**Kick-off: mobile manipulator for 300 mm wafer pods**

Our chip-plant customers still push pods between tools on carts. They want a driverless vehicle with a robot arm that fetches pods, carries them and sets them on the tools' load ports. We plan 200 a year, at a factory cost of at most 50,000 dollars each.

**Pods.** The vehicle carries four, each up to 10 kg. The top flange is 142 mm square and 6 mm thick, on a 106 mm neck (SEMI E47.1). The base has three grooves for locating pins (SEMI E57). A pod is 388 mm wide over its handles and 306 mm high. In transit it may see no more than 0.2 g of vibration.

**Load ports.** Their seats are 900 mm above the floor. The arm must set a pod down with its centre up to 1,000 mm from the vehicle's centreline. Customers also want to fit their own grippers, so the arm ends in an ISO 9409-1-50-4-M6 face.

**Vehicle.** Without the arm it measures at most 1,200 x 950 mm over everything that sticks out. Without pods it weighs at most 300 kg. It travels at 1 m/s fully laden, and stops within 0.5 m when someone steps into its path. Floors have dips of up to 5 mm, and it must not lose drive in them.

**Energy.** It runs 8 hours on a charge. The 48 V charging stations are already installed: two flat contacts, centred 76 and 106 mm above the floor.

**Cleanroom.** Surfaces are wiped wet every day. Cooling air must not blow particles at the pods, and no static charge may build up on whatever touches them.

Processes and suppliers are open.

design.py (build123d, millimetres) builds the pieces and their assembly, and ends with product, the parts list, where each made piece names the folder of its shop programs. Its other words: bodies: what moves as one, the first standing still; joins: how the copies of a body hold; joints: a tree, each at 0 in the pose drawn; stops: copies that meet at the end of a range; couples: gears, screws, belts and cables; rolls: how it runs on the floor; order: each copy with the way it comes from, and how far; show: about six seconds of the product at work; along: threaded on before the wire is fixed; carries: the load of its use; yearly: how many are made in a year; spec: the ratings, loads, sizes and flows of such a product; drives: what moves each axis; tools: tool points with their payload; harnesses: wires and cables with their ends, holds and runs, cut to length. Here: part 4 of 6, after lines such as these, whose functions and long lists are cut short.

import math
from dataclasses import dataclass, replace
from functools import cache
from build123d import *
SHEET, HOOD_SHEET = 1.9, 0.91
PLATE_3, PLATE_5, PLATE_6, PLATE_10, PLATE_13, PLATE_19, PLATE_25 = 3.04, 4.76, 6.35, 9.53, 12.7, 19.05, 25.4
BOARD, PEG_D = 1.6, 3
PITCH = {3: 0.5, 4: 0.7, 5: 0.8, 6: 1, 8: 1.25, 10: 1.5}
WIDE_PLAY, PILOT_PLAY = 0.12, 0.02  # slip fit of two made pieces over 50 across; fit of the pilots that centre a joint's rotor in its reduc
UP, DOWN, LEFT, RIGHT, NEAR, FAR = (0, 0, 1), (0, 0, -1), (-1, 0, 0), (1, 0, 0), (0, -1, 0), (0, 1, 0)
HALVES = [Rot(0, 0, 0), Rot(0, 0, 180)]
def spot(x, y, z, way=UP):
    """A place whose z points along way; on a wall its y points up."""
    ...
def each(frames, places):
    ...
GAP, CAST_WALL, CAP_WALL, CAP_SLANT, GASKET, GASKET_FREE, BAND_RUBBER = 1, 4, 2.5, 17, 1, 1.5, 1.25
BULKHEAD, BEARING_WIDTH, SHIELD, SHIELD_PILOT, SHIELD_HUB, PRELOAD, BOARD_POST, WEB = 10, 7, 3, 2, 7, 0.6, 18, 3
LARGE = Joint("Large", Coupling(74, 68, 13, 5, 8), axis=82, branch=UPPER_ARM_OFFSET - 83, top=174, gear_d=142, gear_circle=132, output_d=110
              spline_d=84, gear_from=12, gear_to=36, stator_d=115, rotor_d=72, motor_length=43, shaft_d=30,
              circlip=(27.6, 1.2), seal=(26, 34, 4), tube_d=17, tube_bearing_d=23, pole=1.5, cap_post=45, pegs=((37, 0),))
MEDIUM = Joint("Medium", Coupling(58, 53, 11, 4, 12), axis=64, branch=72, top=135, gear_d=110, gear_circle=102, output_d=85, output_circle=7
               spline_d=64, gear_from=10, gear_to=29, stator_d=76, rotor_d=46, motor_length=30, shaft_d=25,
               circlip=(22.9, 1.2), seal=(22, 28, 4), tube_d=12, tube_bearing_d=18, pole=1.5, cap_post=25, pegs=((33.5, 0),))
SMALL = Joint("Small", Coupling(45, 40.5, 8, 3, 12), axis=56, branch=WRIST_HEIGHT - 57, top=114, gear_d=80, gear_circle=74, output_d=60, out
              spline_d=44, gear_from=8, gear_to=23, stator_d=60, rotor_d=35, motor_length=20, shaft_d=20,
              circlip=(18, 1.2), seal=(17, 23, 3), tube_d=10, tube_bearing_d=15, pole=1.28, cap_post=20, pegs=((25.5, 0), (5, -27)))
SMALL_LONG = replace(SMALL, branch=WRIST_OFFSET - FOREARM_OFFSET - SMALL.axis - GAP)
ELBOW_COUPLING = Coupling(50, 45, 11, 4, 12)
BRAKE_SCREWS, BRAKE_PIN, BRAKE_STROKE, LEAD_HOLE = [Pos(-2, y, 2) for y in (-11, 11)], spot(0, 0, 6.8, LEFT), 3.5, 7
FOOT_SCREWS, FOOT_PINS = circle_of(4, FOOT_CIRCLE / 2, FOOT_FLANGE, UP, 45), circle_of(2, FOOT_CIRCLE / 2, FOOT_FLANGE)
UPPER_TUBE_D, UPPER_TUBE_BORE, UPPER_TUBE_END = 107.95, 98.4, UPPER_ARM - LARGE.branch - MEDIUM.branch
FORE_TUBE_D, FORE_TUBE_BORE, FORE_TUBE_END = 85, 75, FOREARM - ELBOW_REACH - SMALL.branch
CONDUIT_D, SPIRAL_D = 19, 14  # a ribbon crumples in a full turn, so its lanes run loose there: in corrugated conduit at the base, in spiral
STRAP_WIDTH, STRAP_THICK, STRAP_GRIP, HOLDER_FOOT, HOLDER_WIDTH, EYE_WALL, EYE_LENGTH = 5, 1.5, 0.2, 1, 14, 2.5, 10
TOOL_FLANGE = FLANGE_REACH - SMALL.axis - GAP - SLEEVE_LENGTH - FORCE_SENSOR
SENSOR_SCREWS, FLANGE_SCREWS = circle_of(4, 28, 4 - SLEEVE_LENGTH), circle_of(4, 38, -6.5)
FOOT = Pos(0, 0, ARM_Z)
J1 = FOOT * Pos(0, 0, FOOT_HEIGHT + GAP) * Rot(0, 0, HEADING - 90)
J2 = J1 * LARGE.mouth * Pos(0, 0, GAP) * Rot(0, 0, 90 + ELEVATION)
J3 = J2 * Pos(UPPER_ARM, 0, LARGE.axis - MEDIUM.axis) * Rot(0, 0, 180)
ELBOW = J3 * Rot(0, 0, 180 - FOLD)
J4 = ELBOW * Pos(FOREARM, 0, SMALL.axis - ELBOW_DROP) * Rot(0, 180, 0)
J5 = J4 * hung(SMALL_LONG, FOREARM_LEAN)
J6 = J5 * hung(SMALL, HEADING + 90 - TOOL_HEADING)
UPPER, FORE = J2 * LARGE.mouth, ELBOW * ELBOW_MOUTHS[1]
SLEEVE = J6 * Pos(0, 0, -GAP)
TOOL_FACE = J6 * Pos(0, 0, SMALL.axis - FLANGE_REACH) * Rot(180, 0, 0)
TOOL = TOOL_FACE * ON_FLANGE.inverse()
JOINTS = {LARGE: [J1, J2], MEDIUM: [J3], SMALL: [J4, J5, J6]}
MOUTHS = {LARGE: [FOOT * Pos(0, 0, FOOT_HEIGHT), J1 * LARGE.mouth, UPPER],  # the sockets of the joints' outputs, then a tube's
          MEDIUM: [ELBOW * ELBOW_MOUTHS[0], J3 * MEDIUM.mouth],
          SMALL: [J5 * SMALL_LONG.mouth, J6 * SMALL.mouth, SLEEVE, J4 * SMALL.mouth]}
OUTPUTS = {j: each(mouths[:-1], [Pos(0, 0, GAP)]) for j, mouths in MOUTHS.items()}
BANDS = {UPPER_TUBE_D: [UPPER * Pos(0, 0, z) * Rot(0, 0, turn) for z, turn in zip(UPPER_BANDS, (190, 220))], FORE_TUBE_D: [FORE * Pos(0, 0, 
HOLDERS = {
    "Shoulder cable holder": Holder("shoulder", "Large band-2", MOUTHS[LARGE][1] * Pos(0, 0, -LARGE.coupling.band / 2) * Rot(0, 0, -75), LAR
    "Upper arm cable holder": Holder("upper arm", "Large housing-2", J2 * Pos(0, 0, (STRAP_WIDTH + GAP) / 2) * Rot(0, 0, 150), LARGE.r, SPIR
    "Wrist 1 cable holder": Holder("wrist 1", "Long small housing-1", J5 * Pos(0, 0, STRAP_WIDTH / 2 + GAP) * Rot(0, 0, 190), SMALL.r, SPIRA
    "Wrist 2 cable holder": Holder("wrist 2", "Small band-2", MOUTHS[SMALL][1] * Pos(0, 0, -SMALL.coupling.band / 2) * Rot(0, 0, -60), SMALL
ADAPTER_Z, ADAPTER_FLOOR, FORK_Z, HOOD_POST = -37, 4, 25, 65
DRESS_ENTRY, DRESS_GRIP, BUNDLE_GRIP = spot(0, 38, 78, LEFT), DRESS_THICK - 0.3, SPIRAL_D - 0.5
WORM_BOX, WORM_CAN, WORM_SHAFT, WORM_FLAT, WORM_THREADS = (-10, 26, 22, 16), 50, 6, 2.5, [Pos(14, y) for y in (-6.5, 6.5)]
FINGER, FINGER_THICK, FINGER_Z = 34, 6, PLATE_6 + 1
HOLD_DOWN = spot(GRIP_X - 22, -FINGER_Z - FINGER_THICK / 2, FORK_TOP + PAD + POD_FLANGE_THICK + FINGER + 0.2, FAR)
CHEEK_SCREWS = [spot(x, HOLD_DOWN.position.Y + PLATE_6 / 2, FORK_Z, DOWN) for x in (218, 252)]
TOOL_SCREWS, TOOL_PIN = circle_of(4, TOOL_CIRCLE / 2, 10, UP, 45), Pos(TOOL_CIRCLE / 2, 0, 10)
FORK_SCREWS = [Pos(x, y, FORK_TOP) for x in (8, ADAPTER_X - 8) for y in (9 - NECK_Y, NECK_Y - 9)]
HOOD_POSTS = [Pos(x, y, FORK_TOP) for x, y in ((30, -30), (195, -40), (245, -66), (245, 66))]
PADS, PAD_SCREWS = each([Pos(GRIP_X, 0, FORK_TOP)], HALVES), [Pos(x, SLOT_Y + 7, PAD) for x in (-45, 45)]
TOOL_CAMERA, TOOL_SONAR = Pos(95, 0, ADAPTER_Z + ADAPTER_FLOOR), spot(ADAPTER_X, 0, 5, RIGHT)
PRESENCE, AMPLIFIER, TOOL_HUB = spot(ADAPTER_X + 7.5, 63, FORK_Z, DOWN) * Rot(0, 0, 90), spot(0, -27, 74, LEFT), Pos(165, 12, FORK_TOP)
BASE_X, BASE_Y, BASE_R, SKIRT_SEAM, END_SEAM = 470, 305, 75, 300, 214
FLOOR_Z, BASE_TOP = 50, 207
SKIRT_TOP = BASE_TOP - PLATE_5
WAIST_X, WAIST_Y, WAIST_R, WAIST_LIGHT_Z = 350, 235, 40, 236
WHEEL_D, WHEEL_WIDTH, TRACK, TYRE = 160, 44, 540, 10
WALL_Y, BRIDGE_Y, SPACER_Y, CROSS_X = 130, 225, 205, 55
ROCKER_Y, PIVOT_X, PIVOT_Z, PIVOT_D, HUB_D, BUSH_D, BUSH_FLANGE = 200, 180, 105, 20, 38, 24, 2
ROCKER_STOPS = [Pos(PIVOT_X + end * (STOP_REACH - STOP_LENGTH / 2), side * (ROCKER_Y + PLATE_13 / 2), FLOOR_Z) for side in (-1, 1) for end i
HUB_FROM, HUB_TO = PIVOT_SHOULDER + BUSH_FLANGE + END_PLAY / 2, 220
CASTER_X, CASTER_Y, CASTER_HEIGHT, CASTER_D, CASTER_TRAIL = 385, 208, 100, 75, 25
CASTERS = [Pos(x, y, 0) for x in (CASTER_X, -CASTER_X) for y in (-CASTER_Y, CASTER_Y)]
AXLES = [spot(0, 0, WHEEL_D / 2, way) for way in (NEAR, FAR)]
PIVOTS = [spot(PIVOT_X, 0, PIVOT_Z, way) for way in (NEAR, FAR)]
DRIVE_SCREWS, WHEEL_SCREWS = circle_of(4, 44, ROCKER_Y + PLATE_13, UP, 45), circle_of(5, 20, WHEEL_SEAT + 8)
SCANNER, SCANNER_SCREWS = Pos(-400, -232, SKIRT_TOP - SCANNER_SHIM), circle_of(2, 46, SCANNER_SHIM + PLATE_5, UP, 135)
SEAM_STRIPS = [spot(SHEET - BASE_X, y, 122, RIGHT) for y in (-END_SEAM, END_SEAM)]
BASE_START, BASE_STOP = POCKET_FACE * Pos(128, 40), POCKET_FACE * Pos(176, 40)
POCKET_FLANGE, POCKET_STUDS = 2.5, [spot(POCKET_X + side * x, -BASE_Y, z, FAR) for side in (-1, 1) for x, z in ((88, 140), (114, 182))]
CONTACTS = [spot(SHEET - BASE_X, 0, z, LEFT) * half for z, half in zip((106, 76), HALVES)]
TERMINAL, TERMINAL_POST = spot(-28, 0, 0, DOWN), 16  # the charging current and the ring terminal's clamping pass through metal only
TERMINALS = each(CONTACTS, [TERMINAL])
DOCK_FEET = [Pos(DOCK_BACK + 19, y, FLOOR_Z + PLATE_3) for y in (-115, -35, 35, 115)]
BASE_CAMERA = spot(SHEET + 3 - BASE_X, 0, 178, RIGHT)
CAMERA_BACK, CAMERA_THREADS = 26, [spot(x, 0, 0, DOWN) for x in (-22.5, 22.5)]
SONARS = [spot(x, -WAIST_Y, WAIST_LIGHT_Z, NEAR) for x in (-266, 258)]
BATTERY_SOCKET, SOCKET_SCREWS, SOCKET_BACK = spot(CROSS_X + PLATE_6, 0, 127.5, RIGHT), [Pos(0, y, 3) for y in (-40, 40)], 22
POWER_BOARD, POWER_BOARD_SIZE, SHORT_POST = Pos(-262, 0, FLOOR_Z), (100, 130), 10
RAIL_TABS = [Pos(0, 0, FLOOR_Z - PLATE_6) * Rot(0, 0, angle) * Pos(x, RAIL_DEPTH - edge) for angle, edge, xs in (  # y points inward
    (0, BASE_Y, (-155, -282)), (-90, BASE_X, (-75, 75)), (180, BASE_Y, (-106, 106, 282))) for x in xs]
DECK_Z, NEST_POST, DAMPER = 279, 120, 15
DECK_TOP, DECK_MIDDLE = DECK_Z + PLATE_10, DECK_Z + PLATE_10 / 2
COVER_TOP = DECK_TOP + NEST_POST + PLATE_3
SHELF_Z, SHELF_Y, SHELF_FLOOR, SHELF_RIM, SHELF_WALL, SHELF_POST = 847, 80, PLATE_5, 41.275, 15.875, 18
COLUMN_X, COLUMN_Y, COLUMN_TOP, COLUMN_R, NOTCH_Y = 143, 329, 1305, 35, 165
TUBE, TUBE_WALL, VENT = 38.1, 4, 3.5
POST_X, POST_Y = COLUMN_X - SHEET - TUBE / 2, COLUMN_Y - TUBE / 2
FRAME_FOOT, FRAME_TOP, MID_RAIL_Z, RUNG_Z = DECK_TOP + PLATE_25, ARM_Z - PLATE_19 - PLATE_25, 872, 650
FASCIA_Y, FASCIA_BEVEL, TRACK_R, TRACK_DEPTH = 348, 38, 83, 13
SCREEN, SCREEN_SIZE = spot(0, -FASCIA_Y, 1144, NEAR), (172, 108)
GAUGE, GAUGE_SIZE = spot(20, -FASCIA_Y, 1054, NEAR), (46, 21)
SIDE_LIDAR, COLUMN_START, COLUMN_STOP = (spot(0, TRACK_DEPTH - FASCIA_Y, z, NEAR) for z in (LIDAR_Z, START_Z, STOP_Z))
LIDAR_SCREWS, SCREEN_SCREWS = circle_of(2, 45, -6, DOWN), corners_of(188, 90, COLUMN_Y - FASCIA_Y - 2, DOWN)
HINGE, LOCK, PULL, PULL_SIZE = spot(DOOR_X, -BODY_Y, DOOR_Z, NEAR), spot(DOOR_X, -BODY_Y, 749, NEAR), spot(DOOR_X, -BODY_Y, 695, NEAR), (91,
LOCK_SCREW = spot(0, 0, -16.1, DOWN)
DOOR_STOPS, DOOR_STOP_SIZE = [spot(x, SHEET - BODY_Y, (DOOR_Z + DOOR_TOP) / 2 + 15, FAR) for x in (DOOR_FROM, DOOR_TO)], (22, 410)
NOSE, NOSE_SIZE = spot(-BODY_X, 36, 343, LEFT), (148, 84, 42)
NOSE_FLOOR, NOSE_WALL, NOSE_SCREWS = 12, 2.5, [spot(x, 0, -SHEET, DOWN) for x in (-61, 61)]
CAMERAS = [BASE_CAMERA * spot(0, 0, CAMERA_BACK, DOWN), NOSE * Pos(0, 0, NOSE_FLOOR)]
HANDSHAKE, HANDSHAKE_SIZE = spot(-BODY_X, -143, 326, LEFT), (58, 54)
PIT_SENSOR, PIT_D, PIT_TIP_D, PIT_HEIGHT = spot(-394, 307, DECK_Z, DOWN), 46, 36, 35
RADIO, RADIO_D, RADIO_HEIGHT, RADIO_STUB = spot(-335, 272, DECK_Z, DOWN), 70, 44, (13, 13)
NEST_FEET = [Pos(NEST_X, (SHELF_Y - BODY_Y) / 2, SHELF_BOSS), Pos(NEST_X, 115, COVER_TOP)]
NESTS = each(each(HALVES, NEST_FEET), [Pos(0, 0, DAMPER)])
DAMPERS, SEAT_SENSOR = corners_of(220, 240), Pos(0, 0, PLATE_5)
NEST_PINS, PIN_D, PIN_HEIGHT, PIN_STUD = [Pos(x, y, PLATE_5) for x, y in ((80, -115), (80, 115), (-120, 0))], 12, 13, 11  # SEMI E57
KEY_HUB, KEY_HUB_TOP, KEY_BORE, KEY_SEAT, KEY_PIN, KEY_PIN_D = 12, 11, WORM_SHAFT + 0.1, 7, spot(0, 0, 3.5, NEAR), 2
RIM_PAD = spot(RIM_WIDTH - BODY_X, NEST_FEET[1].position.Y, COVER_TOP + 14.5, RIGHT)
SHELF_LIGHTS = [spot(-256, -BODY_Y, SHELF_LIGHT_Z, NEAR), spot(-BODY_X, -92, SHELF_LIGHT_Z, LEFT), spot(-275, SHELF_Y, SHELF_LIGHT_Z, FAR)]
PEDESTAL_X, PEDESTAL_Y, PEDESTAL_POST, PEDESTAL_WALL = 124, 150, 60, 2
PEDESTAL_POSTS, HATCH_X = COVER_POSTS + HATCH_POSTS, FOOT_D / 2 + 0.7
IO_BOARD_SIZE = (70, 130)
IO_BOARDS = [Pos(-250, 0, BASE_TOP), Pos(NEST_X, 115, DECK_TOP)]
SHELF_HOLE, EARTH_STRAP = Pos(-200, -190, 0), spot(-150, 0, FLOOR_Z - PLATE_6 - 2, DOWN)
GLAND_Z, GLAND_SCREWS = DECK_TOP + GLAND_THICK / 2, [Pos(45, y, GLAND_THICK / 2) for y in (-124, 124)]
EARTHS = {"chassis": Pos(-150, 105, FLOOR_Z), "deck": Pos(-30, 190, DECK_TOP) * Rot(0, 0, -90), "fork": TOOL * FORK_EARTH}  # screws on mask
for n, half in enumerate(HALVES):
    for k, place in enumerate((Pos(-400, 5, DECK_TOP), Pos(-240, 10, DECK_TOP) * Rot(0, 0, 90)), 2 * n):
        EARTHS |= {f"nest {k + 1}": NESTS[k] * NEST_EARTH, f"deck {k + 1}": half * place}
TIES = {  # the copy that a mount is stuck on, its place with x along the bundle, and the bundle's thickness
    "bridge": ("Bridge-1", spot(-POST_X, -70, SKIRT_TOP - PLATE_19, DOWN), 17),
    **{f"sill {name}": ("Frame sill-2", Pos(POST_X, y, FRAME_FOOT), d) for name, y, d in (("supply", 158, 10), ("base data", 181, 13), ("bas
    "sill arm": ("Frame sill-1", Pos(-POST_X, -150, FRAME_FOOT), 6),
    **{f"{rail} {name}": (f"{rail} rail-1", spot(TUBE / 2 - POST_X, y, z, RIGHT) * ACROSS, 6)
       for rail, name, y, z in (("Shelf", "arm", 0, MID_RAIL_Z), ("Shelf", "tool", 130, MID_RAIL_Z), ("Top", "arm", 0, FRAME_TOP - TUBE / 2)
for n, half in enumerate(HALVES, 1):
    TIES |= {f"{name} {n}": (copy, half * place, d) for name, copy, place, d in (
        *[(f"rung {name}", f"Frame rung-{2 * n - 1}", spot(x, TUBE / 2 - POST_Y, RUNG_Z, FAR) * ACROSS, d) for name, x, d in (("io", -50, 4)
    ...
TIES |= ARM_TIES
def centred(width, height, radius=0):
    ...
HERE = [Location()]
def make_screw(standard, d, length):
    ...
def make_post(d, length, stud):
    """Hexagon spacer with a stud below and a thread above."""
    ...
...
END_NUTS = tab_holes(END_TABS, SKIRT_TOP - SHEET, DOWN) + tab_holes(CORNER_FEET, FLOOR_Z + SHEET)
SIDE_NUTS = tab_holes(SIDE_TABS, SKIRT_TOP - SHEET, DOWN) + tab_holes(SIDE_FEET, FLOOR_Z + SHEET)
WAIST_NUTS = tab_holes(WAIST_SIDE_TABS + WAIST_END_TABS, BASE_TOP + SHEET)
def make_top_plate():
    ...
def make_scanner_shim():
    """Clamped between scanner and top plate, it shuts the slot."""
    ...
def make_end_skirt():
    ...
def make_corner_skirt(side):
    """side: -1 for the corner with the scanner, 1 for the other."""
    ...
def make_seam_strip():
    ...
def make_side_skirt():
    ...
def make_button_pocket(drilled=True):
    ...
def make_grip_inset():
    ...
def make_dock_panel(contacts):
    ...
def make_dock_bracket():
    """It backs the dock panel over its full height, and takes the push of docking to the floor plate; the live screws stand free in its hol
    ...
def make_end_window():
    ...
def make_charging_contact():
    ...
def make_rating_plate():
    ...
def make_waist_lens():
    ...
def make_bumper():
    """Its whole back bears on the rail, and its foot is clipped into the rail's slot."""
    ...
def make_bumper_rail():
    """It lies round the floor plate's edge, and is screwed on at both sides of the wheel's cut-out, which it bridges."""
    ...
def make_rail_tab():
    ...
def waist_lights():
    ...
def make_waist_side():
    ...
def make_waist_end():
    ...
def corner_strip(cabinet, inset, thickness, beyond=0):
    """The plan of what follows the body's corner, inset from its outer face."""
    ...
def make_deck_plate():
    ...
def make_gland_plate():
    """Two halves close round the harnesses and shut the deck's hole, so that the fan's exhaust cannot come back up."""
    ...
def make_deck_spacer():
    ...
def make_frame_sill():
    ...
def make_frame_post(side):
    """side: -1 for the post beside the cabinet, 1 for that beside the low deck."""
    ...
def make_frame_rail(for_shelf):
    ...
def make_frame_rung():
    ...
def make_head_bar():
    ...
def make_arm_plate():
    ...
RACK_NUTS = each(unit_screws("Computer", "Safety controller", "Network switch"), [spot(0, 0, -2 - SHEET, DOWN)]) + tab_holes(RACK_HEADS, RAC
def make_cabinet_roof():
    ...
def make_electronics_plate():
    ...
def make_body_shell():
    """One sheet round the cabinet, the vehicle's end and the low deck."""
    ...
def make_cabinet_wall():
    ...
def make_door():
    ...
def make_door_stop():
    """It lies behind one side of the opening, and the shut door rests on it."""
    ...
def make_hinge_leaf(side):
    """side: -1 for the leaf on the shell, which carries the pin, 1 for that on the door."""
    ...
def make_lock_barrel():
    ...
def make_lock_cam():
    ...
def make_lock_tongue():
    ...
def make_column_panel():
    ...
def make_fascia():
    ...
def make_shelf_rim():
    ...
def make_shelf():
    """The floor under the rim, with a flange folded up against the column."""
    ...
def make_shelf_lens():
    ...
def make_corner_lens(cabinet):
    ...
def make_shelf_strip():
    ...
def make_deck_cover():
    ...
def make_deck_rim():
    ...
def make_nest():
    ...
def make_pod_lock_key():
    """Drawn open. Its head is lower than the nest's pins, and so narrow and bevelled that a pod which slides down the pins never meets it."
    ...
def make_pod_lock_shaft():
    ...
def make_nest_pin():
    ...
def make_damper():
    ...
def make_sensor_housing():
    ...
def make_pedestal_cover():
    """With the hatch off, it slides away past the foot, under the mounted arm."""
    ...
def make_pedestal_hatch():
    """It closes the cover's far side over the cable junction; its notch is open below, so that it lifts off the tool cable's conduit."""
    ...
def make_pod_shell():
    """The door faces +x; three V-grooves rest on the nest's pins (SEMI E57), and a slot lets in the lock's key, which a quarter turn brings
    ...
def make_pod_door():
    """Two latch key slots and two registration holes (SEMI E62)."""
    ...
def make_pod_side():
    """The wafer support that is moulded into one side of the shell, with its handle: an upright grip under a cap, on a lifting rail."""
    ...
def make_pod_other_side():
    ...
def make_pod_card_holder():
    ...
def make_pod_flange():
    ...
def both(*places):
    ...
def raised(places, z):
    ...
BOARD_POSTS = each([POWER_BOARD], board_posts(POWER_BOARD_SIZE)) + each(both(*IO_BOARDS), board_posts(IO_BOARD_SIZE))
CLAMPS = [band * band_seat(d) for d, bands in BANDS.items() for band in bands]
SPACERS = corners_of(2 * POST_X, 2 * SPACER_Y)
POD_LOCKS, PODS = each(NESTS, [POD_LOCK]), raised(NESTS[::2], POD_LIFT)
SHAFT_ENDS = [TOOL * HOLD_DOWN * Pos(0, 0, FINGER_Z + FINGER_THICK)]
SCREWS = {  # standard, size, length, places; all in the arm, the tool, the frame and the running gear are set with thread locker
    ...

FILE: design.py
    "Upper tube screw": ("ISO10642", 4, 16, each(MOUTHS[MEDIUM][-1:], MEDIUM.coupling.screws)),
    "Elbow screw": ("ISO10642", 4, 12, each([FORE], ELBOW_COUPLING.screws)),
    "Forearm tube screw": ("ISO10642", 3, 12, each(MOUTHS[SMALL][-1:], SMALL.coupling.screws)),
    "Brake screw": ("ISO4762", 3, 5, [p for j, at in JOINTS.items() for p in each(at, each([j.brake], BRAKE_SCREWS))]),
    "Cap screw": ("ISO4762", 3, 8, [p for j, at in JOINTS.items() for p in each(at, j.posts(j.boss_z + CAP_WALL))]),
    "Band screw": ("ISO4762", 4, 20, [band * band_screw(d) for d, bands in BANDS.items() for band in bands]),
    "Clamp screw": ("ISO4762", 4, 16, each(CLAMPS, CLAMP_SCREWS)),
    "Sensor screw": ("ISO4762", 4, 10, each([SLEEVE], SENSOR_SCREWS)),
    "Flange screw": ("ISO10642", 4, 16, each([TOOL_FACE], FLANGE_SCREWS)),
    "Tool screw": ("ISO4762", 6, 20, each([TOOL_FACE], TOOL_SCREWS)),
    "Fork screw": ("ISO4762", 5, 16, each([TOOL], FORK_SCREWS)),
    "Pad screw": ("ISO10642", 3, 10, each([TOOL], each(PADS, PAD_SCREWS))),
    "Cheek screw": ("ISO10642", 3, 16, each([TOOL], CHEEK_SCREWS)),
    "Worm motor screw": ("ISO10642", 3, 10, each([*raised(POD_LOCKS, PLATE_5), TOOL * HOLD_DOWN * Pos(0, 0, PLATE_6)], WORM_THREADS)),
    "Shaft end screw": ("ISO7380", 3, 8, raised(SHAFT_ENDS, 0.8)),
    "Hood screw": ("ISO7380", 4, 8, each([TOOL], raised(HOOD_POSTS, HOOD_POST + HOOD_SHEET))),
}
for joint, gear, output, radial in ((LARGE, 35, 16, 12), (MEDIUM, 30, 12, 10), (SMALL, 25, 12, 8)):
    SCREWS[f"{joint.name} gear screw"] = ("ISO4762", joint.screw, gear, each(JOINTS[joint], joint.gear_screws))
    SCREWS[f"{joint.name} output screw"] = ("ISO4762", joint.screw, output, each(OUTPUTS[joint], joint.output_screws))
    SCREWS[f"{joint.name} radial screw"] = ("ISO10642", joint.screw, radial, each(MOUTHS[joint] if joint == LARGE else MOUTHS[joint][:-1], joint.coupling.screws))
UNIT_FRAMES = {name: [TOOL] if name in ("Tool camera", "Tool hub", "Presence sensor") else HALVES if name in ("Radio", "Pit sensor") else HERE for name in UNITS}
UNIT_COPIES = [f"{name}-{k + 1}" for name in UNITS for k in range(len(UNIT_FRAMES[name]) * len(UNITS[name][1]))]
SCREWS["Unit screw"] = ("ISO4762", 4, 8, [p for name in UNITS for p in each(UNIT_FRAMES[name], unit_screws(name))])


def placed(piece, places):
    return [place * piece for place in places]


def cable_holder(name):
    return placed(make_cable_holder(HOLDERS[name]), [HOLDERS[name].strap])


def cable_straps(j):
    return placed(make_cable_strap(j.r), [h.strap for h in HOLDERS.values() if h.r == j.r])


def screws(name):
    return placed(make_screw(*SCREWS[name][:3]), SCREWS[name][3])


def units(name):
    return placed(make_unit(name), each(UNIT_FRAMES[name], UNITS[name][1]))


if __name__ == "__main__":
    assembly = Compound(children=[
        *placed(make_floor_plate(), HERE),  # Floor plate
        *placed(make_chassis_wall(), [spot(0, side * (WALL_Y + PLATE_6 / 2), 0, NEAR) for side in (-1, 1)]),  # Chassis wall
        *placed(make_cross_wall(), both(spot(CROSS_X, 0, 0, RIGHT))),  # Cross wall
        *placed(make_battery_frame(), [spot(150, 0, 0, RIGHT)]),  # Battery frame
        *placed(make_battery_socket(), [BATTERY_SOCKET]),  # Battery socket
        *placed(make_rocker_stop(), ROCKER_STOPS),  # Rocker stop
        *placed(make_pivot_lug(), PIVOTS),  # Pivot lug
        *placed(make_bridge(), both(Pos(-POST_X, 0, SKIRT_TOP))),  # Bridge
        *placed(make_caster_pad(CASTER_Y - WALL_Y - PLATE_6), [CASTERS[2], CASTERS[3] * HALVES[1]]),  # Caster bracket
        *placed(make_gusset(), [spot(-CASTER_X, 0, 0, way) for way in (LEFT, RIGHT)]),  # Gusset
        *placed(make_rocker_arm(), [spot(0, side * (ROCKER_Y + PLATE_13 / 2), 0, NEAR) for side in (-1, 1)]),  # Rocker arm
        *placed(make_rocker_hub(), PIVOTS),  # Rocker hub
        *placed(make_caster_pad(), [CASTERS[0], CASTERS[1] * HALVES[1]]),  # Caster pad
        *placed(make_rocker_bush(), each(PIVOTS, [spot(0, 0, HUB_FROM, DOWN), spot(0, 0, HUB_TO)])),  # Rocker bush
        *placed(make_rocker_pin(), PIVOTS),  # Rocker pin
        *placed(make_wheel_drive(), AXLES),  # Wheel drive
        *placed(make_wheel_flange(), AXLES),  # Wheel flange
        *placed(make_wheel_hub(), AXLES),  # Wheel hub
        *placed(make_tyre(), raised(AXLES, TRACK / 2)),  # Tyre
        *placed(make_caster_plate(), CASTERS),  # Caster plate
        *placed(make_caster_fork(), CASTERS),  # Caster fork
        *placed(make_caster_wheel(), each(CASTERS, [spot(-CASTER_TRAIL, 0, CASTER_D / 2, NEAR)])),  # Caster wheel
        *placed(make_earth_strap(), [EARTH_STRAP]),  # Earth strap
        *placed(make_board(POWER_BOARD_SIZE), raised([POWER_BOARD], SHORT_POST)),  # Power board
        *placed(make_board(IO_BOARD_SIZE), raised(both(*IO_BOARDS), SHORT_POST)),  # IO board
        *placed(make_post(3, SHORT_POST, 6), BOARD_POSTS),  # Short post
        *placed(make_tie_mount(), [place for _, place, _ in TIES.values()]),  # Tie mount
        *placed(make_top_plate(), HERE),  # Top plate
        *placed(make_scanner(), both(SCANNER)),  # Scanner
        *placed(make_scanner_shim(), HALVES),  # Scanner shim
        *placed(make_end_skirt(), HALVES),  # End skirt
        *placed(make_corner_skirt(-1), HALVES),  # Scanner corner skirt
        *placed(make_corner_skirt(1), HALVES),  # Plain corner skirt
        *placed(make_seam_strip(), both(*SEAM_STRIPS)),  # Seam strip
        *placed(make_side_skirt(), HALVES),  # Side skirt
        *placed(make_clinch_nut(), both(*END_NUTS, *SIDE_NUTS)),  # Skirt nut
        *placed(make_button_pocket(), HALVES),  # Button pocket
        *placed(make_ring(4, 0, 0, 10), both(*POCKET_STUDS)),  # Pocket stud
        *placed(make_nut(4, 7, 5), both(*raised(POCKET_STUDS, SHEET + POCKET_FLANGE))),  # Pocket nut
        *placed(make_grip_inset(), HALVES),  # Grip inset
        *placed(make_rating_plate(), [spot(-158, -BASE_Y, 112, NEAR)]),  # Rating plate
        *placed(make_dock_panel(True), HALVES[:1]),  # Dock panel
        *placed(make_dock_panel(False), HALVES[1:]),  # Blind panel
        *placed(make_charging_contact(), CONTACTS),  # Charging contact
        *placed(make_post(5, TERMINAL_POST, 6), TERMINALS),  # Terminal post
        *placed(make_dock_bracket(), HERE),  # Dock bracket
        *placed(make_clinch_nut(), DOCK_FEET),  # Dock nut
        *placed(make_end_window(), HALVES),  # End window
        *placed(make_camera(), both(*CAMERAS)),  # Depth camera
        *placed(make_camera_bracket(), both(BASE_CAMERA)),  # Camera bracket
        *placed(make_bumper(), HALVES),  # Bumper
        *placed(make_bumper_rail(), HALVES),  # Bumper rail
        *placed(make_rail_tab(), both(*RAIL_TABS)),  # Rail tab
        *placed(make_waist_side(), HALVES),  # Waist side
        *placed(make_waist_end(), HALVES),  # Waist end
        *placed(make_clinch_nut(), both(*WAIST_NUTS)),  # Waist nut
        *placed(make_waist_lens(), both(*waist_lights())),  # Waist lens
        *placed(make_flat(centred(486, 20), -SHEET - 3, -SHEET), both(waist_lights()[1])),  # Side light strip
        *placed(make_flat(centred(330, 20), -SHEET - 3, -SHEET), both(spot(-WAIST_X, 0, WAIST_LIGHT_Z, LEFT))),  # End light strip

        *placed(make_panel_unit(18, 28, 4, 28), [*both(*SONARS), TOOL * TOOL_SONAR]),  # Sonar
        *placed(make_panel_unit(18, 24, 3, 20), each(NESTS, [SEAT_SENSOR])),  # Seat sensor
        *placed(make_panel_nut(18), [*raised(both(*SONARS), -SHEET), TOOL * TOOL_SONAR * Pos(0, 0, -3), *NESTS]),  # Sensor nut
        *placed(make_stop_button(), both(BASE_STOP, COLUMN_STOP)),  # Stop button
        *placed(make_panel_unit(22, 29, 8, 30), both(BASE_START, COLUMN_START)),  # Start button
        *placed(make_panel_nut(22), both(*raised([BASE_STOP, BASE_START], -4), *raised([COLUMN_STOP, COLUMN_START], -6))),  # Button nut
        *placed(make_ring(46, 30.4, 0, 1), both(BASE_STOP)),  # Stop collar
        *placed(make_deck_spacer(), raised(SPACERS, BASE_TOP)),  # Deck spacer
        *placed(make_deck_plate(), HERE),  # Deck plate
        *placed(make_gland_plate(), [Pos(0, 0, GLAND_Z) * Rot(0, angle, 0) for angle in (0, 180)]),  # Gland plate
        *placed(make_frame_sill(), both(Pos(-POST_X, 0, DECK_TOP))),  # Frame sill
        *placed(make_frame_post(-1), HALVES),  # Cabinet post
        *placed(make_frame_post(1), HALVES),  # Deck post
        *placed(make_frame_rail(True), both(Pos(-POST_X, 0, MID_RAIL_Z))),  # Shelf rail
        *placed(make_frame_rail(False), both(Pos(-POST_X, 0, FRAME_TOP - TUBE / 2))),  # Top rail
        *placed(make_frame_rung(), both(*[Pos(0, -POST_Y, z) for z in (RUNG_Z, FRAME_TOP - TUBE / 2)])),  # Frame rung
        *placed(make_head_bar(), HALVES),  # Head bar
        *placed(make_arm_plate(), [FOOT]),  # Arm plate
        *placed(make_electronics_plate(), HERE),  # Electronics plate
        *placed(make_clinch_nut(), RACK_NUTS),  # Rack nut
        *placed(make_cabinet_wall(), HALVES),  # Cabinet wall
        *placed(make_cabinet_roof(), HALVES),  # Cabinet roof
        *placed(make_column_panel(), HALVES),  # Column panel
        *placed(make_body_shell(), HALVES),  # Body shell
        *placed(make_door(), HALVES),  # Door
        *placed(make_door_stop(), both(*DOOR_STOPS)),  # Door stop
        *placed(make_hinge_leaf(-1), both(HINGE)),  # Fixed leaf
        *placed(make_hinge_leaf(1), both(HINGE)),  # Door leaf
        *placed(make_lock_barrel(), both(LOCK)),  # Lock barrel
        *placed(make_lock_cam(), both(LOCK)),  # Lock cam
        *placed(make_lock_tongue(), both(LOCK)),  # Lock tongue
        *placed(make_panel_nut(19), raised(both(LOCK), -SHEET)),  # Lock nut
        *placed(make_bezel_unit(PULL_SIZE, 16, SHEET), both(PULL)),  # Door pull
        *placed(make_bezel_unit(HANDSHAKE_SIZE, 20, SHEET), both(HANDSHAKE)),  # Handshake unit
        *placed(make_sensor_housing(), both(NOSE)),  # Sensor housing
        *placed(make_ring(5, 4, -8, 0), both(*each([NOSE], raised(NOSE_SCREWS, -SHEET)))),  # Housing insert
        *placed(make_corner_lens(True), HALVES),  # Cabinet corner lens
        *placed(make_corner_lens(False), HALVES),  # Deck corner lens
        *placed(make_flat(corner_strip(True, 6, 3), DECK_Z, DECK_TOP), HALVES),  # Cabinet corner strip
        *placed(make_flat(corner_strip(False, 6, 3), DECK_Z, DECK_TOP), HALVES),  # Deck corner strip
        *placed(make_fascia(), HALVES),  # Fascia
        *placed(make_screen(), both(SCREEN)),  # Screen
        *placed(make_bezel_unit(GAUGE_SIZE, 26, FASCIA_Y - COLUMN_Y), both(GAUGE)),  # Battery gauge
        *placed(make_side_lidar(), both(SIDE_LIDAR)),  # Side lidar
        *placed(make_shelf(), HALVES),  # Shelf
        *placed(make_shelf_rim(), HALVES),  # Shelf rim
        *placed(make_post(6, SHELF_POST, 6), both(*each(NEST_FEET[:1], raised(DAMPERS, -SHELF_POST)))),  # Shelf post
        *placed(make_shelf_lens(), both(*SHELF_LIGHTS)),  # Shelf lens
        *placed(make_shelf_strip(), HALVES),  # Shelf light strip
        *placed(make_post(6, NEST_POST, 9), both(*each(NEST_FEET[1:], raised(DAMPERS, DECK_TOP - COVER_TOP)))),  # Nest post
        *placed(make_deck_cover(), HALVES),  # Deck cover
        *placed(make_deck_rim(), HALVES),  # Deck rim
        *placed(make_flat(centred(36, 13, 2), 0, 3), both(RIM_PAD)),  # Rim pad
        *placed(make_damper(), each(both(*NEST_FEET), DAMPERS)),  # Damper
        *placed(make_nest(), NESTS),  # Nest
        *placed(make_nest_pin(), each(NESTS, NEST_PINS)),  # Nest pin
        *placed(make_nut(6, 10, 5.2), each(NESTS, each(NEST_PINS, [spot(0, 0, -PLATE_5, DOWN)]))),  # Pin nut
        *placed(make_worm_motor(), POD_LOCKS),  # Pod lock motor
        *placed(make_pod_lock_shaft(), POD_LOCKS),  # Pod lock shaft
        *placed(make_pod_lock_key(), POD_LOCKS),  # Pod lock key
        *placed(make_ring(KEY_PIN_D, 1.2, -KEY_HUB / 2, KEY_HUB / 2), each(POD_LOCKS, [KEY_PIN])),  # Key pin
        *placed(make_ring(9, 3.2, 0, 0.8), SHAFT_ENDS),  # Shaft end washer
        *placed(make_pod_shell(), PODS),  # Pod shell
        *placed(make_pod_door(), PODS),  # Pod door
        *placed(make_pod_side(), PODS),  # Pod left side
        *placed(make_pod_other_side(), PODS),  # Pod right side
        *placed(make_pod_card_holder(), PODS),  # Pod card holder
        *placed(make_pod_flange(), PODS),  # Pod flange
        *placed(make_post(4, PEDESTAL_POST, 6), each([FOOT], PEDESTAL_POSTS)),  # Pedestal post
        *placed(make_pedestal_cover(), [FOOT]),  # Pedestal cover
        *placed(make_pedestal_hatch(), [FOOT]),  # Pedestal hatch
        *placed(make_foot(), [FOOT]),  # Foot
        *placed(make_ring(8, 0, 0, 20), each([FOOT], raised(FOOT_PINS, -24))),  # Foot dowel
        *placed(make_shoulder_cone(), [UPPER]),  # Shoulder cone
        *placed(make_upper_tube(), [UPPER]),  # Upper tube
        *placed(make_nut_ring(MEDIUM.coupling, UPPER_TUBE_BORE), MOUTHS[MEDIUM][-1:]),  # Upper nut ring
        *placed(make_elbow(), [ELBOW]),  # Elbow
        *placed(make_band(ELBOW_COUPLING), [FORE]),  # Elbow band
        *placed(make_forearm_tube(), [FORE]),  # Forearm tube
        *placed(make_nut_ring(SMALL.coupling, FORE_TUBE_BORE), MOUTHS[SMALL][-1:]),  # Forearm nut ring
        *placed(make_housing(LARGE), [J1, J2]),  # Large housing
        *placed(make_housing(MEDIUM), [J3]),  # Medium housing
        *placed(make_housing(SMALL), [J4, J6]),  # Small housing
        *placed(make_housing(SMALL_LONG), [J5]),  # Long small housing
        *placed(make_cap(LARGE), JOINTS[LARGE]),  # Large cap
        *placed(make_gasket(LARGE), each(JOINTS[LARGE], [LARGE.rim])),  # Large gasket
        *placed(make_stator(LARGE), JOINTS[LARGE]),  # Large stator
        *placed(make_rotor(LARGE), JOINTS[LARGE]),  # Large rotor
        *placed(make_rotor_shaft(LARGE), JOINTS[LARGE]),  # Large rotor shaft
        *placed(make_bearing_ring(LARGE, True), bearings(LARGE)),  # Large bearing inner
        *placed(make_bearing_ring(LARGE, False), bearings(LARGE)),  # Large bearing outer
        *placed(make_end_shield(LARGE), JOINTS[LARGE]),  # Large end shield
        *placed(make_brake_star(LARGE), raised(JOINTS[LARGE], LARGE.star_z)),  # Large brake star
        *placed(make_brake_lining(LARGE), brake_linings(LARGE)),  # Large brake lining
        *placed(make_brake_washer(LARGE), brake_washers(LARGE)),  # Large brake washer
        *placed(make_brake_spring(LARGE), JOINTS[LARGE]),  # Large brake spring
        *placed(make_circlip(LARGE), JOINTS[LARGE]),  # Large circlip
        *placed(make_preload_washer(LARGE), JOINTS[LARGE]),  # Large preload washer
        *placed(make_motor_encoder(LARGE), JOINTS[LARGE]),  # Large motor encoder
        *placed(make_drive_board(LARGE), raised(JOINTS[LARGE], LARGE.board_z)),  # Large drive board
        *placed(make_post(3, LARGE.cap_post, 6), each(JOINTS[LARGE], LARGE.posts(LARGE.board_z + BOARD))),  # Large cap post
        *placed(make_gear_ring(LARGE), JOINTS[LARGE]),  # Large flexspline
        *placed(make_wave_generator(LARGE), JOINTS[LARGE]),  # Large wave generator
        *placed(make_gear_output(LARGE), OUTPUTS[LARGE]),  # Large circular spline
        *placed(make_output_flange(LARGE), OUTPUTS[LARGE]),  # Large output flange
        *placed(make_cable_tube(LARGE), OUTPUTS[LARGE]),  # Large cable tube
        *placed(make_shaft_seal(LARGE), OUTPUTS[LARGE]),  # Large shaft seal
        *placed(make_tube_bearing_ring(LARGE, True), JOINTS[LARGE]),  # Large tube bearing inner
        *placed(make_tube_bearing_ring(LARGE, False), JOINTS[LARGE]),  # Large tube bearing outer
        *placed(make_output_encoder(LARGE), JOINTS[LARGE]),  # Large output encoder
        *placed(make_gap_ring(LARGE), OUTPUTS[LARGE]),  # Large gap ring
        *placed(make_band(LARGE.coupling), MOUTHS[LARGE]),  # Large band
        *placed(make_cap(MEDIUM), JOINTS[MEDIUM]),  # Medium cap
        *placed(make_gasket(MEDIUM), each(JOINTS[MEDIUM], [MEDIUM.rim])),  # Medium gasket
        *placed(make_stator(MEDIUM), JOINTS[MEDIUM]),  # Medium stator
        *placed(make_rotor(MEDIUM), JOINTS[MEDIUM]),  # Medium rotor
        *placed(make_rotor_shaft(MEDIUM), JOINTS[MEDIUM]),  # Medium rotor shaft
        *placed(make_bearing_ring(MEDIUM, True), bearings(MEDIUM)),  # Medium bearing inner
        *placed(make_bearing_ring(MEDIUM, False), bearings(MEDIUM)),  # Medium bearing outer
        *placed(make_end_shield(MEDIUM), JOINTS[MEDIUM]),  # Medium end shield
        *placed(make_brake_star(MEDIUM), raised(JOINTS[MEDIUM], MEDIUM.star_z)),  # Medium brake star
        *placed(make_brake_lining(MEDIUM), brake_linings(MEDIUM)),  # Medium brake lining
        *placed(make_brake_washer(MEDIUM), brake_washers(MEDIUM)),  # Medium brake washer
        *placed(make_brake_spring(MEDIUM), JOINTS[MEDIUM]),  # Medium brake spring
        *placed(make_circlip(MEDIUM), JOINTS[MEDIUM]),  # Medium circlip
        *placed(make_preload_washer(MEDIUM), JOINTS[MEDIUM]),  # Medium preload washer
        *placed(make_motor_encoder(MEDIUM), JOINTS[MEDIUM]),  # Medium motor encoder
        *placed(make_drive_board(MEDIUM), raised(JOINTS[MEDIUM], MEDIUM.board_z)),  # Medium drive board
        *placed(make_post(3, MEDIUM.cap_post, 6), each(JOINTS[MEDIUM], MEDIUM.posts(MEDIUM.board_z + BOARD))),  # Medium cap post
        *placed(make_gear_ring(MEDIUM), JOINTS[MEDIUM]),  # Medium flexspline
        *placed(make_wave_generator(MEDIUM), JOINTS[MEDIUM]),  # Medium wave generator
        *placed(make_gear_output(MEDIUM), OUTPUTS[MEDIUM]),  # Medium circular spline
        *placed(make_output_flange(MEDIUM), OUTPUTS[MEDIUM]),  # Medium output flange
        *placed(make_cable_tube(MEDIUM), OUTPUTS[MEDIUM]),  # Medium cable tube
        *placed(make_shaft_seal(MEDIUM), OUTPUTS[MEDIUM]),  # Medium shaft seal
        *placed(make_tube_bearing_ring(MEDIUM, True), JOINTS[MEDIUM]),  # Medium tube bearing inner
        *placed(make_tube_bearing_ring(MEDIUM, False), JOINTS[MEDIUM]),  # Medium tube bearing outer
        *placed(make_output_encoder(MEDIUM), JOINTS[MEDIUM]),  # Medium output encoder
        *placed(make_gap_ring(MEDIUM), OUTPUTS[MEDIUM]),  # Medium gap ring
        *placed(make_band(MEDIUM.coupling), MOUTHS[MEDIUM]),  # Medium band
        *placed(make_cap(SMALL), JOINTS[SMALL]),  # Small cap
        *placed(make_gasket(SMALL), each(JOINTS[SMALL], [SMALL.rim])),  # Small gasket
        *placed(make_stator(SMALL), JOINTS[SMALL]),  # Small stator
        *placed(make_rotor(SMALL), JOINTS[SMALL]),  # Small rotor
        *placed(make_rotor_shaft(SMALL), JOINTS[SMALL]),  # Small rotor shaft
        *placed(make_bearing_ring(SMALL, True), bearings(SMALL)),  # Small bearing inner
        *placed(make_bearing_ring(SMALL, False), bearings(SMALL)),  # Small bearing outer
        *placed(make_end_shield(SMALL), JOINTS[SMALL]),  # Small end shield
        *placed(make_brake_star(SMALL), raised(JOINTS[SMALL], SMALL.star_z)),  # Small brake star
        *placed(make_brake_lining(SMALL), brake_linings(SMALL)),  # Small brake lining
        *placed(make_brake_washer(SMALL), brake_washers(SMALL)),  # Small brake washer
        *placed(make_brake_spring(SMALL), JOINTS[SMALL]),  # Small brake spring
        *placed(make_circlip(SMALL), JOINTS[SMALL]),  # Small circlip
        *placed(make_preload_washer(SMALL), JOINTS[SMALL]),  # Small preload washer
        *placed(make_motor_encoder(SMALL), JOINTS[SMALL]),  # Small motor encoder
        *placed(make_drive_board(SMALL), raised(JOINTS[SMALL], SMALL.board_z)),  # Small drive board
        *placed(make_post(3, SMALL.cap_post, 6), each(JOINTS[SMALL], SMALL.posts(SMALL.board_z + BOARD))),  # Small cap post
        *placed(make_gear_ring(SMALL), JOINTS[SMALL]),  # Small flexspline
        *placed(make_wave_generator(SMALL), JOINTS[SMALL]),  # Small wave generator
        *placed(make_gear_output(SMALL), OUTPUTS[SMALL]),  # Small circular spline
        *placed(make_output_flange(SMALL), OUTPUTS[SMALL]),  # Small output flange
        *placed(make_cable_tube(SMALL), OUTPUTS[SMALL]),  # Small cable tube
        *placed(make_shaft_seal(SMALL), OUTPUTS[SMALL]),  # Small shaft seal
        *placed(make_tube_bearing_ring(SMALL, True), JOINTS[SMALL]),  # Small tube bearing inner
        *placed(make_tube_bearing_ring(SMALL, False), JOINTS[SMALL]),  # Small tube bearing outer
        *placed(make_output_encoder(SMALL), JOINTS[SMALL]),  # Small output encoder
        *placed(make_gap_ring(SMALL), OUTPUTS[SMALL]),  # Small gap ring
        *placed(make_band(SMALL.coupling), MOUTHS[SMALL]),  # Small band
        *placed(make_brake_solenoid(), [frame * j.brake for j in JOINTS for frame in JOINTS[j]]),  # Brake solenoid
        *placed(make_ring(4, 0, -7, 10), [frame * j.brake * BRAKE_PIN for j in JOINTS for frame in JOINTS[j]]),  # Brake pin
        *placed(make_lead_bush(), [frame * j.lead * Pos(0, 0, 3 + SHIELD) for j in JOINTS for frame in JOINTS[j]]),  # Lead bush
        *placed(make_set_screw(3, 4), [frame * j.ring_screw * Pos(0, 0, -PILOT_PLAY / 2) for j in JOINTS for frame in JOINTS[j]]),  # Encoder set screw
        *placed(make_post(3, BOARD_POST, 8), [p for j in JOINTS for p in each(JOINTS[j], j.posts(j.shield_z + SHIELD))]),  # Board post
        *placed(make_cable_band(UPPER_TUBE_D), BANDS[UPPER_TUBE_D]),  # Upper cable band
        *placed(make_cable_band(FORE_TUBE_D), BANDS[FORE_TUBE_D]),  # Forearm cable band
        *placed(make_cable_clamp(), CLAMPS[1:3]),  # Cable clamp
        *placed(make_bundle_clamp(), CLAMPS[::3]),  # Bundle clamp
        *cable_holder("Shoulder cable holder"),  # Shoulder cable holder
        *cable_holder("Upper arm cable holder"),  # Upper arm cable holder
        *cable_holder("Wrist 1 cable holder"),  # Wrist 1 cable holder
        *cable_holder("Wrist 2 cable holder"),  # Wrist 2 cable holder
        *cable_straps(LARGE),  # Large cable strap
        *cable_straps(SMALL),  # Small cable strap
        *placed(make_wrist_sleeve(), [SLEEVE]),  # Wrist sleeve
        *placed(make_force_sensor(), [SLEEVE]),  # Force sensor
        *placed(make_tool_flange(), [TOOL_FACE]),  # Tool flange
        *placed(make_ring(6, 0, 0, 16), [TOOL_FACE * TOOL_PIN * Pos(0, 0, -20)]),  # Tool dowel
        *placed(make_tool_adapter(), [TOOL]),  # Tool adapter
        *placed(make_fork(), [TOOL]),  # Fork
        *placed(make_fork_pad(), each([TOOL], PADS)),  # Fork pad
        *placed(make_hold_down_cheek(), [TOOL]),  # Hold-down cheek
        *placed(make_worm_motor(), [TOOL * HOLD_DOWN]),  # Hold-down motor
        *placed(make_worm_shaft(FINGER_Z, FINGER_THICK), [TOOL * HOLD_DOWN]),  # Hold-down shaft
        *placed(make_hold_down_finger(), [TOOL * HOLD_DOWN]),  # Hold-down finger
        *placed(make_post(4, HOOD_POST, 6), each([TOOL], HOOD_POSTS)),  # Hood post
        *placed(make_neck_hood(), [TOOL]),  # Neck hood
        *placed(make_cable_grommet(), [TOOL * DRESS_ENTRY]),  # Cable grommet
        *placed(make_head_hood(), [TOOL]),  # Head hood
        *placed(make_flat(centred(50, 42, 8), 0, 14), [TOOL * AMPLIFIER]),  # Sensor amplifier
        *units("Battery"),  # Battery
        *units("Contactor"),  # Contactor
        *units("Converter"),  # Converter
        *units("Wheel driver"),  # Wheel driver
        *units("Gyro"),  # Gyro
        *units("Arm controller"),  # Arm controller
        *units("Computer"),  # Computer
        *units("Safety controller"),  # Safety controller
        *units("Network switch"),  # Network switch
        *units("Filter fan"),  # Filter fan
        *units("Tool camera"),  # Tool camera
        *units("Tool hub"),  # Tool hub
        *units("Cable junction"),  # Cable junction
        *units("Presence sensor"),  # Presence sensor
        *placed(make_radio(), both(RADIO)),  # Radio
        *placed(make_pit_sensor(), both(PIT_SENSOR)),  # Pit sensor
        *screws("Caster screw"),  # Caster screw
        *screws("Drive screw"),  # Drive screw
        *screws("Wheel screw"),  # Wheel screw
        *screws("Pivot screw"),  # Pivot screw
        *screws("Lug screw"),  # Lug screw
        *screws("Lock screw"),  # Lock screw
        *screws("Strap screw"),  # Strap screw
        *screws("Board screw"),  # Board screw
        *screws("Scanner screw"),  # Scanner screw
        *screws("Skirt screw"),  # Skirt screw
        *screws("Skirt foot screw"),  # Skirt foot screw
        *screws("Rail screw"),  # Rail screw
        *screws("Earth screw"),  # Earth screw
        *screws("Gland screw"),  # Gland screw
        *screws("Contact screw"),  # Contact screw
        *screws("Terminal screw"),  # Terminal screw
        *screws("Dock screw"),  # Dock screw
        *screws("Dock foot screw"),  # Dock foot screw
        *screws("Socket screw"),  # Socket screw
        *screws("Waist screw"),  # Waist screw
        *screws("Frame bolt"),  # Frame bolt
        *screws("Wall foot screw"),  # Wall foot screw
        *screws("Wall head screw"),  # Wall head screw
        *screws("Rack screw"),  # Rack screw
        *screws("Rack head screw"),  # Rack head screw
        *screws("Camera screw"),  # Camera screw
        *screws("Panel screw"),  # Panel screw
        *screws("Shelf screw"),  # Shelf screw
        *screws("Shelf rim screw"),  # Shelf rim screw
        *screws("Roof screw"),  # Roof screw
        *screws("Rim screw"),  # Rim screw
        *screws("Nest screw"),  # Nest screw
        *screws("Shell screw"),  # Shell screw
        *screws("Housing screw"),  # Housing screw
        *screws("Fascia screw"),  # Fascia screw
        *screws("Lidar screw"),  # Lidar screw
        *screws("Screen screw"),  # Screen screw
        *screws("Arm plate screw"),  # Arm plate screw
        *screws("Foot screw"),  # Foot screw
        *screws("Pedestal screw"),  # Pedestal screw
        *screws("Cone screw"),  # Cone screw
        *screws("Elbow screw"),  # Elbow screw
        *screws("Upper tube screw"),  # Upper tube screw
        *screws("Forearm tube screw"),  # Forearm tube screw
        *screws("Brake screw"),  # Brake screw
        *screws("Cap screw"),  # Cap screw
        *screws("Band screw"),  # Band screw
        *screws("Clamp screw"),  # Clamp screw
        *screws("Sensor screw"),  # Sensor screw
        *screws("Flange screw"),  # Flange screw
        *screws("Tool screw"),  # Tool screw
        *screws("Fork screw"),  # Fork screw
        *screws("Pad screw"),  # Pad screw
        *screws("Cheek screw"),  # Cheek screw
        *screws("Worm motor screw"),  # Worm motor screw
        *screws("Shaft end screw"),  # Shaft end screw
        *screws("Hood screw"),  # Hood screw
        *screws("Large gear screw"),  # Large gear screw
        *screws("Large output screw"),  # Large output screw
        *screws("Large radial screw"),  # Large radial screw
        *screws("Medium gear screw"),  # Medium gear screw
        *screws("Medium output screw"),  # Medium output screw
        *screws("Medium radial screw"),  # Medium radial screw
        *screws("Small gear screw"),  # Small gear screw
        *screws("Small output screw"),  # Small output screw
        *screws("Small radial screw"),  # Small radial screw
        *screws("Unit screw"),  # Unit screw
    ])


# ================================================================ product
WHITE, FRAME_GREY, ARM_GREY, CAP_BLUE = "#dcdde0 paint", "dark grey paint", "#85878c paint", "#9cc3dc plastic"
BLACK, GREEN = "black plastic", "#8dffb4 plastic"
MADE = {  # material and finish: pieces
    ("mild steel S235", FRAME_GREY): ["Floor plate", "Chassis wall", "Cross wall", "Battery frame", "Caster bracket", "Gusset", "Rocker arm", "Caster pad", "Pivot lug",
        "Bridge", "Rocker stop", "Rocker hub"],
    ("mild steel S235", WHITE): ["Frame sill", "Head bar", "Cabinet post", "Deck post", "Shelf rail", "Top rail", "Frame rung"],
    ("phosphor bronze", "bronze"): ["Rocker bush"],
    ("stainless steel 303", "stainless steel"): ["Rocker pin", "Nest pin", "Pod lock key"],
    ("aluminium 6061-T6", "black anodised aluminium"): ["Wheel hub"],
    ("aluminium 6061-T6", "aluminium"): ["Deck spacer", "Deck plate", "Arm plate", "Cabinet roof", "Fork", "Hold-down cheek", "Upper cable band", "Forearm cable band", "Cable clamp", "Bundle clamp",
        "Foot", "Shoulder cone", "Upper tube", "Forearm tube", "Upper nut ring", "Forearm nut ring", "Wrist sleeve", "Tool flange", "Large end shield", "Large cable tube", "Medium end shield",
        "Medium cable tube", "Small end shield", "Small cable tube"],
    ("aluminium 6061-T6", WHITE): ["Top plate", "Deck cover", "Nest", "Fascia", "Tool adapter"],
    ("steel DC01", WHITE): ["End skirt", "Scanner corner skirt", "Plain corner skirt", "Seam strip", "Side skirt", "Electronics plate"],
    ("steel DC01", FRAME_GREY): ["Dock bracket", "Scanner shim"],
    ("aluminium 5052-H32", WHITE): ["Waist side", "Waist end", "Cabinet wall", "Column panel", "Body shell", "Door", "Door stop", "Shelf", "Pedestal hatch", "Neck hood", "Head hood"],
    ("aluminium 5052-H32", "aluminium"): ["Camera bracket"],
    ("stainless steel 304", "stainless steel"): ["Rating plate", "Large brake star", "Medium brake star", "Small brake star"],
    ("copper", "nickel"): ["Charging contact"],
    ("ABS V0", BLACK): ["Dock panel", "Blind panel"],
    ("acrylic", BLACK): ["End window"],
    ("acrylic", GREEN): ["Waist lens", "Shelf lens", "Cabinet corner lens", "Deck corner lens"],
    ("ABS", "#dcdde0 plastic"): ["Button pocket", "Grip inset"],
    ("ABS", BLACK): ["Sensor housing"],
    ("rubber EPDM", "black rubber"): ["Elbow band", "Large band", "Medium band", "Small band"],
    ("aluminium A356", ARM_GREY): ["Large housing", "Medium housing", "Small housing", "Long small housing", "Elbow"],
    ("PC-ABS", CAP_BLUE): ["Large cap", "Medium cap", "Small cap"],
    ("FR4", "green plastic"): ["Large drive board", "Medium drive board", "Small drive board", "Power board", "IO board"],
    ("foam", "grey rubber"): ["Large gasket", "Medium gasket", "Small gasket"],
    ("stainless spring steel 301", "stainless steel"): ["Large brake washer", "Medium brake washer", "Small brake washer"],
    ("phenolic laminate", "#6b4226 plastic"): ["Large brake lining", "Medium brake lining", "Small brake lining"],
    ("acetal (POM)", BLACK): ["Large gap ring", "Medium gap ring", "Small gap ring", "Gland plate",
        "Fork pad", "Hold-down finger"],  # these two touch the pod, and are of the static-dissipative grade, POM-C SD
    ("alloy steel 42CrMo4", "steel"): ["Large rotor shaft", "Medium rotor shaft", "Small rotor shaft"],
    ("aluminium 7075-T6", "aluminium"): ["Large output flange", "Medium output flange", "Small output flange"],
    ("rubber NBR", "black rubber"): ["Tyre"],
    ("aluminium 6061-T4", WHITE): ["Deck rim", "Shelf rim"],
    ("ABS", WHITE): ["Pedestal cover"],
    ("aluminium 6063-T6", "black paint"): ["Bumper rail"],
    ("aluminium 6061-T6", "black paint"): ["Rail tab"],
}


def xyz(place):
    return [round(v, 4) for v in place.position]


def way_of(place, local=UP):
    return [round(v, 7) for v in (place * Pos(*local)).position - place.position]


def of(name, k=0, count=1):
    """The k-th set of so many copies of a piece."""
    return [f"{name}-{k * count + n + 1}" for n in range(count)]

def share(name, k=0, sets=1):
    """The k-th of so many equal sets of a screw's copies."""
    return of(name, k, len(SCREWS[name][3]) // sets)


def unit_share(*copies):
    return [screw for copy in copies for screw in of("Unit screw", UNIT_COPIES.index(copy), 2)]


def earth_screws(*names):
    return [f"Earth screw-{list(EARTHS).index(name) + 1}" for name in names]


def threads(d, start, end, places=HERE, male=False, pitch=None):
    return [{"male": male, "d": d, "pitch": pitch or PITCH[d], "from": xyz(p * Pos(0, 0, start)), "to": xyz(p * Pos(0, 0, end))} for p in places]


def bought(name, finish, grams, tapped_at=None, **more):
    return {"bought": name, "finish": finish, "grams": grams, **({"threads": tapped_at} if tapped_at else {}), **more}


def spacer(d, length, stud, grams, metal="steel"):
    return bought(f"{metal} hexagon spacer M{d} x {length}, male-female", "nickel" if metal == "steel" else metal, grams, threads(d, 0, -stud, male=True) + threads(d, length, length - 2.5 * d))


WHEEL_UNIT, SOLENOID = "48 V 400 W servo motor with encoder, separate sin/cos safety encoder, spring brake and 20:1 planetary hub gearbox", "pull solenoid 48 V 5 W with return spring"
CASTER, DOOR_HINGE, CAM_LOCK, POD = "swivel castor 75 mm, 150 kg, antistatic", "weld-on friction hinge 200 mm", "cam lock 19 mm", "300 mm wafer pod, front opening"
POD_PARTS = {"Pod shell": ("clear", 2100), "Pod door": ("clear", 1100), "Pod left side": ("#ecece6 plastic", 390), "Pod right side": ("#ecece6 plastic", 390),
             "Pod card holder": ("#ecece6 plastic", 20), "Pod flange": (BLACK, 200)}
HIGH_TENSILE = ("gear screw", "output screw")  # they carry the joints' torque by friction
WORM_UNIT = "self-locking worm gear motor 24 V 2 W, 0.3 N m, 30 rpm, with driver and two end switches"
BOUGHT = {
    "Wheel drive": bought(WHEEL_UNIT, "black paint", 3500, threads(6, -PLATE_13, -PLATE_13 - 10, DRIVE_SCREWS)),
    "Wheel flange": bought(WHEEL_UNIT, "steel", 420, threads(6, -8, -18, WHEEL_SCREWS)),
    "Caster plate": bought(CASTER, "zinc steel", 240), "Caster fork": bought(CASTER, "blackened steel", 380), "Caster wheel": bought(CASTER, BLACK, 220),
    "Earth strap": bought("antistatic drag strap", "black rubber", 4, material="rubber"),
    "Bumper": bought("pressure-sensitive safety edge 16 x 11 with clip foot, made to length, with lead and 8.2 kOhm end resistor", "black rubber", 290, material="rubber EPDM"),
    "Short post": spacer(3, SHORT_POST, 6, 2), "Board post": spacer(3, BOARD_POST, 8, 4), "Nest post": spacer(6, NEST_POST, 9, 135),
    "Pedestal post": spacer(4, PEDESTAL_POST, 6, 20), "Hood post": spacer(4, HOOD_POST, 6, 7, "aluminium"), "Shelf post": spacer(6, SHELF_POST, 6, 18), "Terminal post": spacer(5, TERMINAL_POST, 6, 6, "brass"),
    "Scanner": bought("safety laser scanner 270 degrees, 24 V 4 W, four field sets chosen by two complementary input pairs", "#2a1216 plastic", 670, threads(4, -PLATE_5, -14, SCANNER_SCREWS)),
    "Side lidar": bought("lidar for a vertical plane, 24 V 5 W", BLACK, 800, threads(4, -6, -14, LIDAR_SCREWS)),
    "Depth camera": bought("depth camera, USB 5 V 3 W", BLACK, 75, threads(3, 0, -6, CAMERA_THREADS)),
    "Side light strip": bought("LED strip 24 V 5 W, green", GREEN, 25), "End light strip": bought("LED strip 24 V 3 W, green", GREEN, 18),
    "Cabinet corner strip": bought("LED strip 24 V 2 W, green", GREEN, 6), "Deck corner strip": bought("LED strip 24 V 1.5 W, green", GREEN, 4),
    "Shelf light strip": bought("LED strip 24 V 6 W, green", GREEN, 24),
    "Sonar": bought("ultrasonic sensor M18, 24 V", "light grey plastic", 30, threads(18, 0, -28, male=True, pitch=1)),
    "Seat sensor": bought("optical sensor M18, 24 V", BLACK, 20, threads(18, 0, -20, male=True, pitch=1)),
    "Sensor nut": bought("panel nut M18 x 1", "nickel", 6, threads(18, 0, -4, pitch=1)),
    "Stop button": bought("emergency stop button 22 mm, two NC contacts", "#b01824 plastic", 45, threads(22, 0, -32, male=True, pitch=1)),
    "Start button": bought("lit push button 22 mm, 24 V", "#35d68a plastic", 30, threads(22, 0, -30, male=True, pitch=1)),
    "Stop collar": bought("adhesive collar 46 mm for a stop button", "yellow plastic", 1, material="PC"),
    "Button nut": bought("panel nut M22 x 1", BLACK, 3, threads(22, 0, -4, pitch=1)),
    "Fixed leaf": bought(DOOR_HINGE, "aluminium", 20, material="aluminium 5052-H32"), "Door leaf": bought(DOOR_HINGE, "aluminium", 14, material="aluminium 5052-H32"),
    "Lock barrel": bought(CAM_LOCK, "chrome", 25, threads(19, 0, -14, male=True, pitch=1)), "Lock cam": bought(CAM_LOCK, "chrome", 18, threads(4, -0.1, -10, [LOCK_SCREW])),
    "Lock tongue": bought("cam lock tongue 42 mm, cranked", "zinc steel", 14), "Lock nut": bought("panel nut M19 x 1", "nickel", 7, threads(19, 0, -4, pitch=1)),
    "Door pull": bought("snap-in flush pull", BLACK, 25, material="ABS"),
    "Handshake unit": bought("optical load-port link SEMI E84 with its own handshake controller and an RS-485 host port, 24 V", BLACK, 70, material="ABS"),
    "Housing insert": {"bought": "INSERT M4x8"}, "Pin nut": {"bought": "ISO4032 M6", "finish": "stainless steel"}, "Pocket stud": {"bought": "STUD M4x10"}, "Pocket nut": {"bought": "ISO10511 M4"},
    **{f"{name} nut": {"bought": "CLINCH M4"} for name in ("Skirt", "Waist", "Dock", "Rack")},
    "Screen": bought("8 inch touch panel, PoE, 8 W", "#f2f7fb plastic", 620), "Battery gauge": bought("battery gauge with pulse input, 24 V", BLACK, 25, material="ABS"),
    "Damper": bought("vibration mount 20 x 15, M6 male-female", "black rubber", 14, threads(6, 0, -10, male=True) + threads(6, DAMPER, DAMPER - 8)),
    **{name: bought(POD, finish, grams, material="PC", prop=True) for name, (finish, grams) in POD_PARTS.items()},
    "Foot dowel": {"bought": "ISO2338 8x20"}, "Tool dowel": {"bought": "ISO2338 6x16"}, "Encoder set screw": {"bought": "ISO4026 M3x4"},
    "Brake solenoid": bought(SOLENOID, "zinc steel", 20), "Brake pin": bought(SOLENOID, "steel", 2), "Lead bush": bought("insulating bush 7 mm", "white plastic", 0.1, material="PA6"),
    "Force sensor": bought("six-axis force sensor with tool socket, 48 V", "#85878c paint", 230,
                           threads(4, -4, -12, SENSOR_SCREWS) + threads(4, 6.5 - TOOL_FLANGE, -18, each([SLEEVE.inverse() * TOOL_FACE], FLANGE_SCREWS))),
    "Sensor amplifier": bought("photoelectric amplifier 24 V", "#b9c0de plastic", 35),
    **{f"{name} motor": bought(WORM_UNIT, "zinc steel", 45, threads(3, 0, -6, WORM_THREADS)) for name in ("Hold-down", "Pod lock")},
    "Hold-down shaft": bought(WORM_UNIT, "steel", 6, threads(3, FINGER_Z + FINGER_THICK - 0.2, FINGER_Z + FINGER_THICK - 9)), "Pod lock shaft": bought(WORM_UNIT, "steel", 4),
    "Key pin": bought(f"spring pin ISO 8752 {KEY_PIN_D} x {KEY_HUB}", "stainless steel", 0.2),
    "Shaft end washer": bought("large washer ISO 7093 M3", "stainless steel", 0.4), "Rim pad": bought("adhesive rubber buffer 36 x 13 x 3", "black rubber", 2, material="rubber"),
    "Battery": bought("LiFePO4 battery 48 V 50 Ah, with management and charge count on CAN, 20 A slow fuse and lockable rotary main switch", "#27496d paint", 25000),
    "Battery socket": bought("floating drawer connector, two poles of 50 A and three for signals", BLACK, 70),
    "Contactor": bought("DC contactor 48 V 50 A with precharge, coil 24 V", BLACK, 330), "Converter": bought("DC converter 48 V to 24 V 200 W", "aluminium", 450),
    "Wheel driver": bought("servo driver 48 V 15 A, 30 A peak, with CAN, brake output and safe torque off", "black paint", 420),
    "Gyro": bought("inertial sensor with CAN, 24 V", "orange plastic", 50), "Arm controller": bought("arm controller 48 V 600 W, its bus output fused at 12 A", "light grey paint", 4300),
    "Computer": bought("fanless navigation computer 24 V 45 W", "dark grey paint", 1900), "Safety controller": bought("safety controller 24 V 6 W, with two safety edge inputs, monitored reset, and safe speed and direction from two sin/cos encoders", "yellow plastic", 520),
    "Network switch": bought("Ethernet switch with PoE, 24 V", "#3a5f7a paint", 480), "Filter fan": bought("fan 24 V 6 W with finger guard and fine exhaust filter, 35 m3/h", BLACK, 380),
    "Cable grommet": bought(f"split slide-in grommet for a {SPIRAL_D} mm cable", "light grey rubber", 6, material="rubber EPDM"),
    **{name: bought(f"strap-on cable holder for a {2 * h.r} mm robot joint, with a split swivel clip for {h.bore} mm that locks where it is set", "black plastic", 5, material="PA6") for name, h in HOLDERS.items()},
    **{f"{j.name} cable strap": bought(f"non-slip rubber strap {STRAP_WIDTH} wide, for a {2 * j.r} mm robot joint", "black rubber", round(j.r / 12), material="rubber EPDM") for j in (LARGE, SMALL)},
    "Cable junction": bought("junction block for a flat cable", "light grey plastic", 45),
    "Tie mount": bought("adhesive cable tie mount 19 x 19", "white plastic", 1, material="PA6"),
    "Tool camera": bought("alignment camera 24 V 3 W", BLACK, 110), "Tool hub": bought("sensor hub with Ethernet, 24 V", "dark grey plastic", 130),
    "Presence sensor": bought("pod presence sensor 24 V", "#9a9ab4 plastic", 40), "Radio": bought("wireless LAN aerial in a drum radome", "#21141a plastic", 90), "Pit sensor": bought("solid-state line lidar for floor gaps, 100 degree fan, 2 m, 24 V, with two normally closed interlock outputs", BLACK, 60),
    **{name: {"bought": f"{standard} M{d}x{length}" + " 12.9" * name.endswith(HIGH_TENSILE), "finish": "blackened steel" if name.endswith((*HIGH_TENSILE, "Fascia screw")) else "stainless steel"}
       for name, (standard, d, length, _) in SCREWS.items()},
    "Pivot screw": bought("flanged button head socket screw ISO 7380-2 M8 x 16", "stainless steel", 11, threads(8, 0, -16, male=True))}
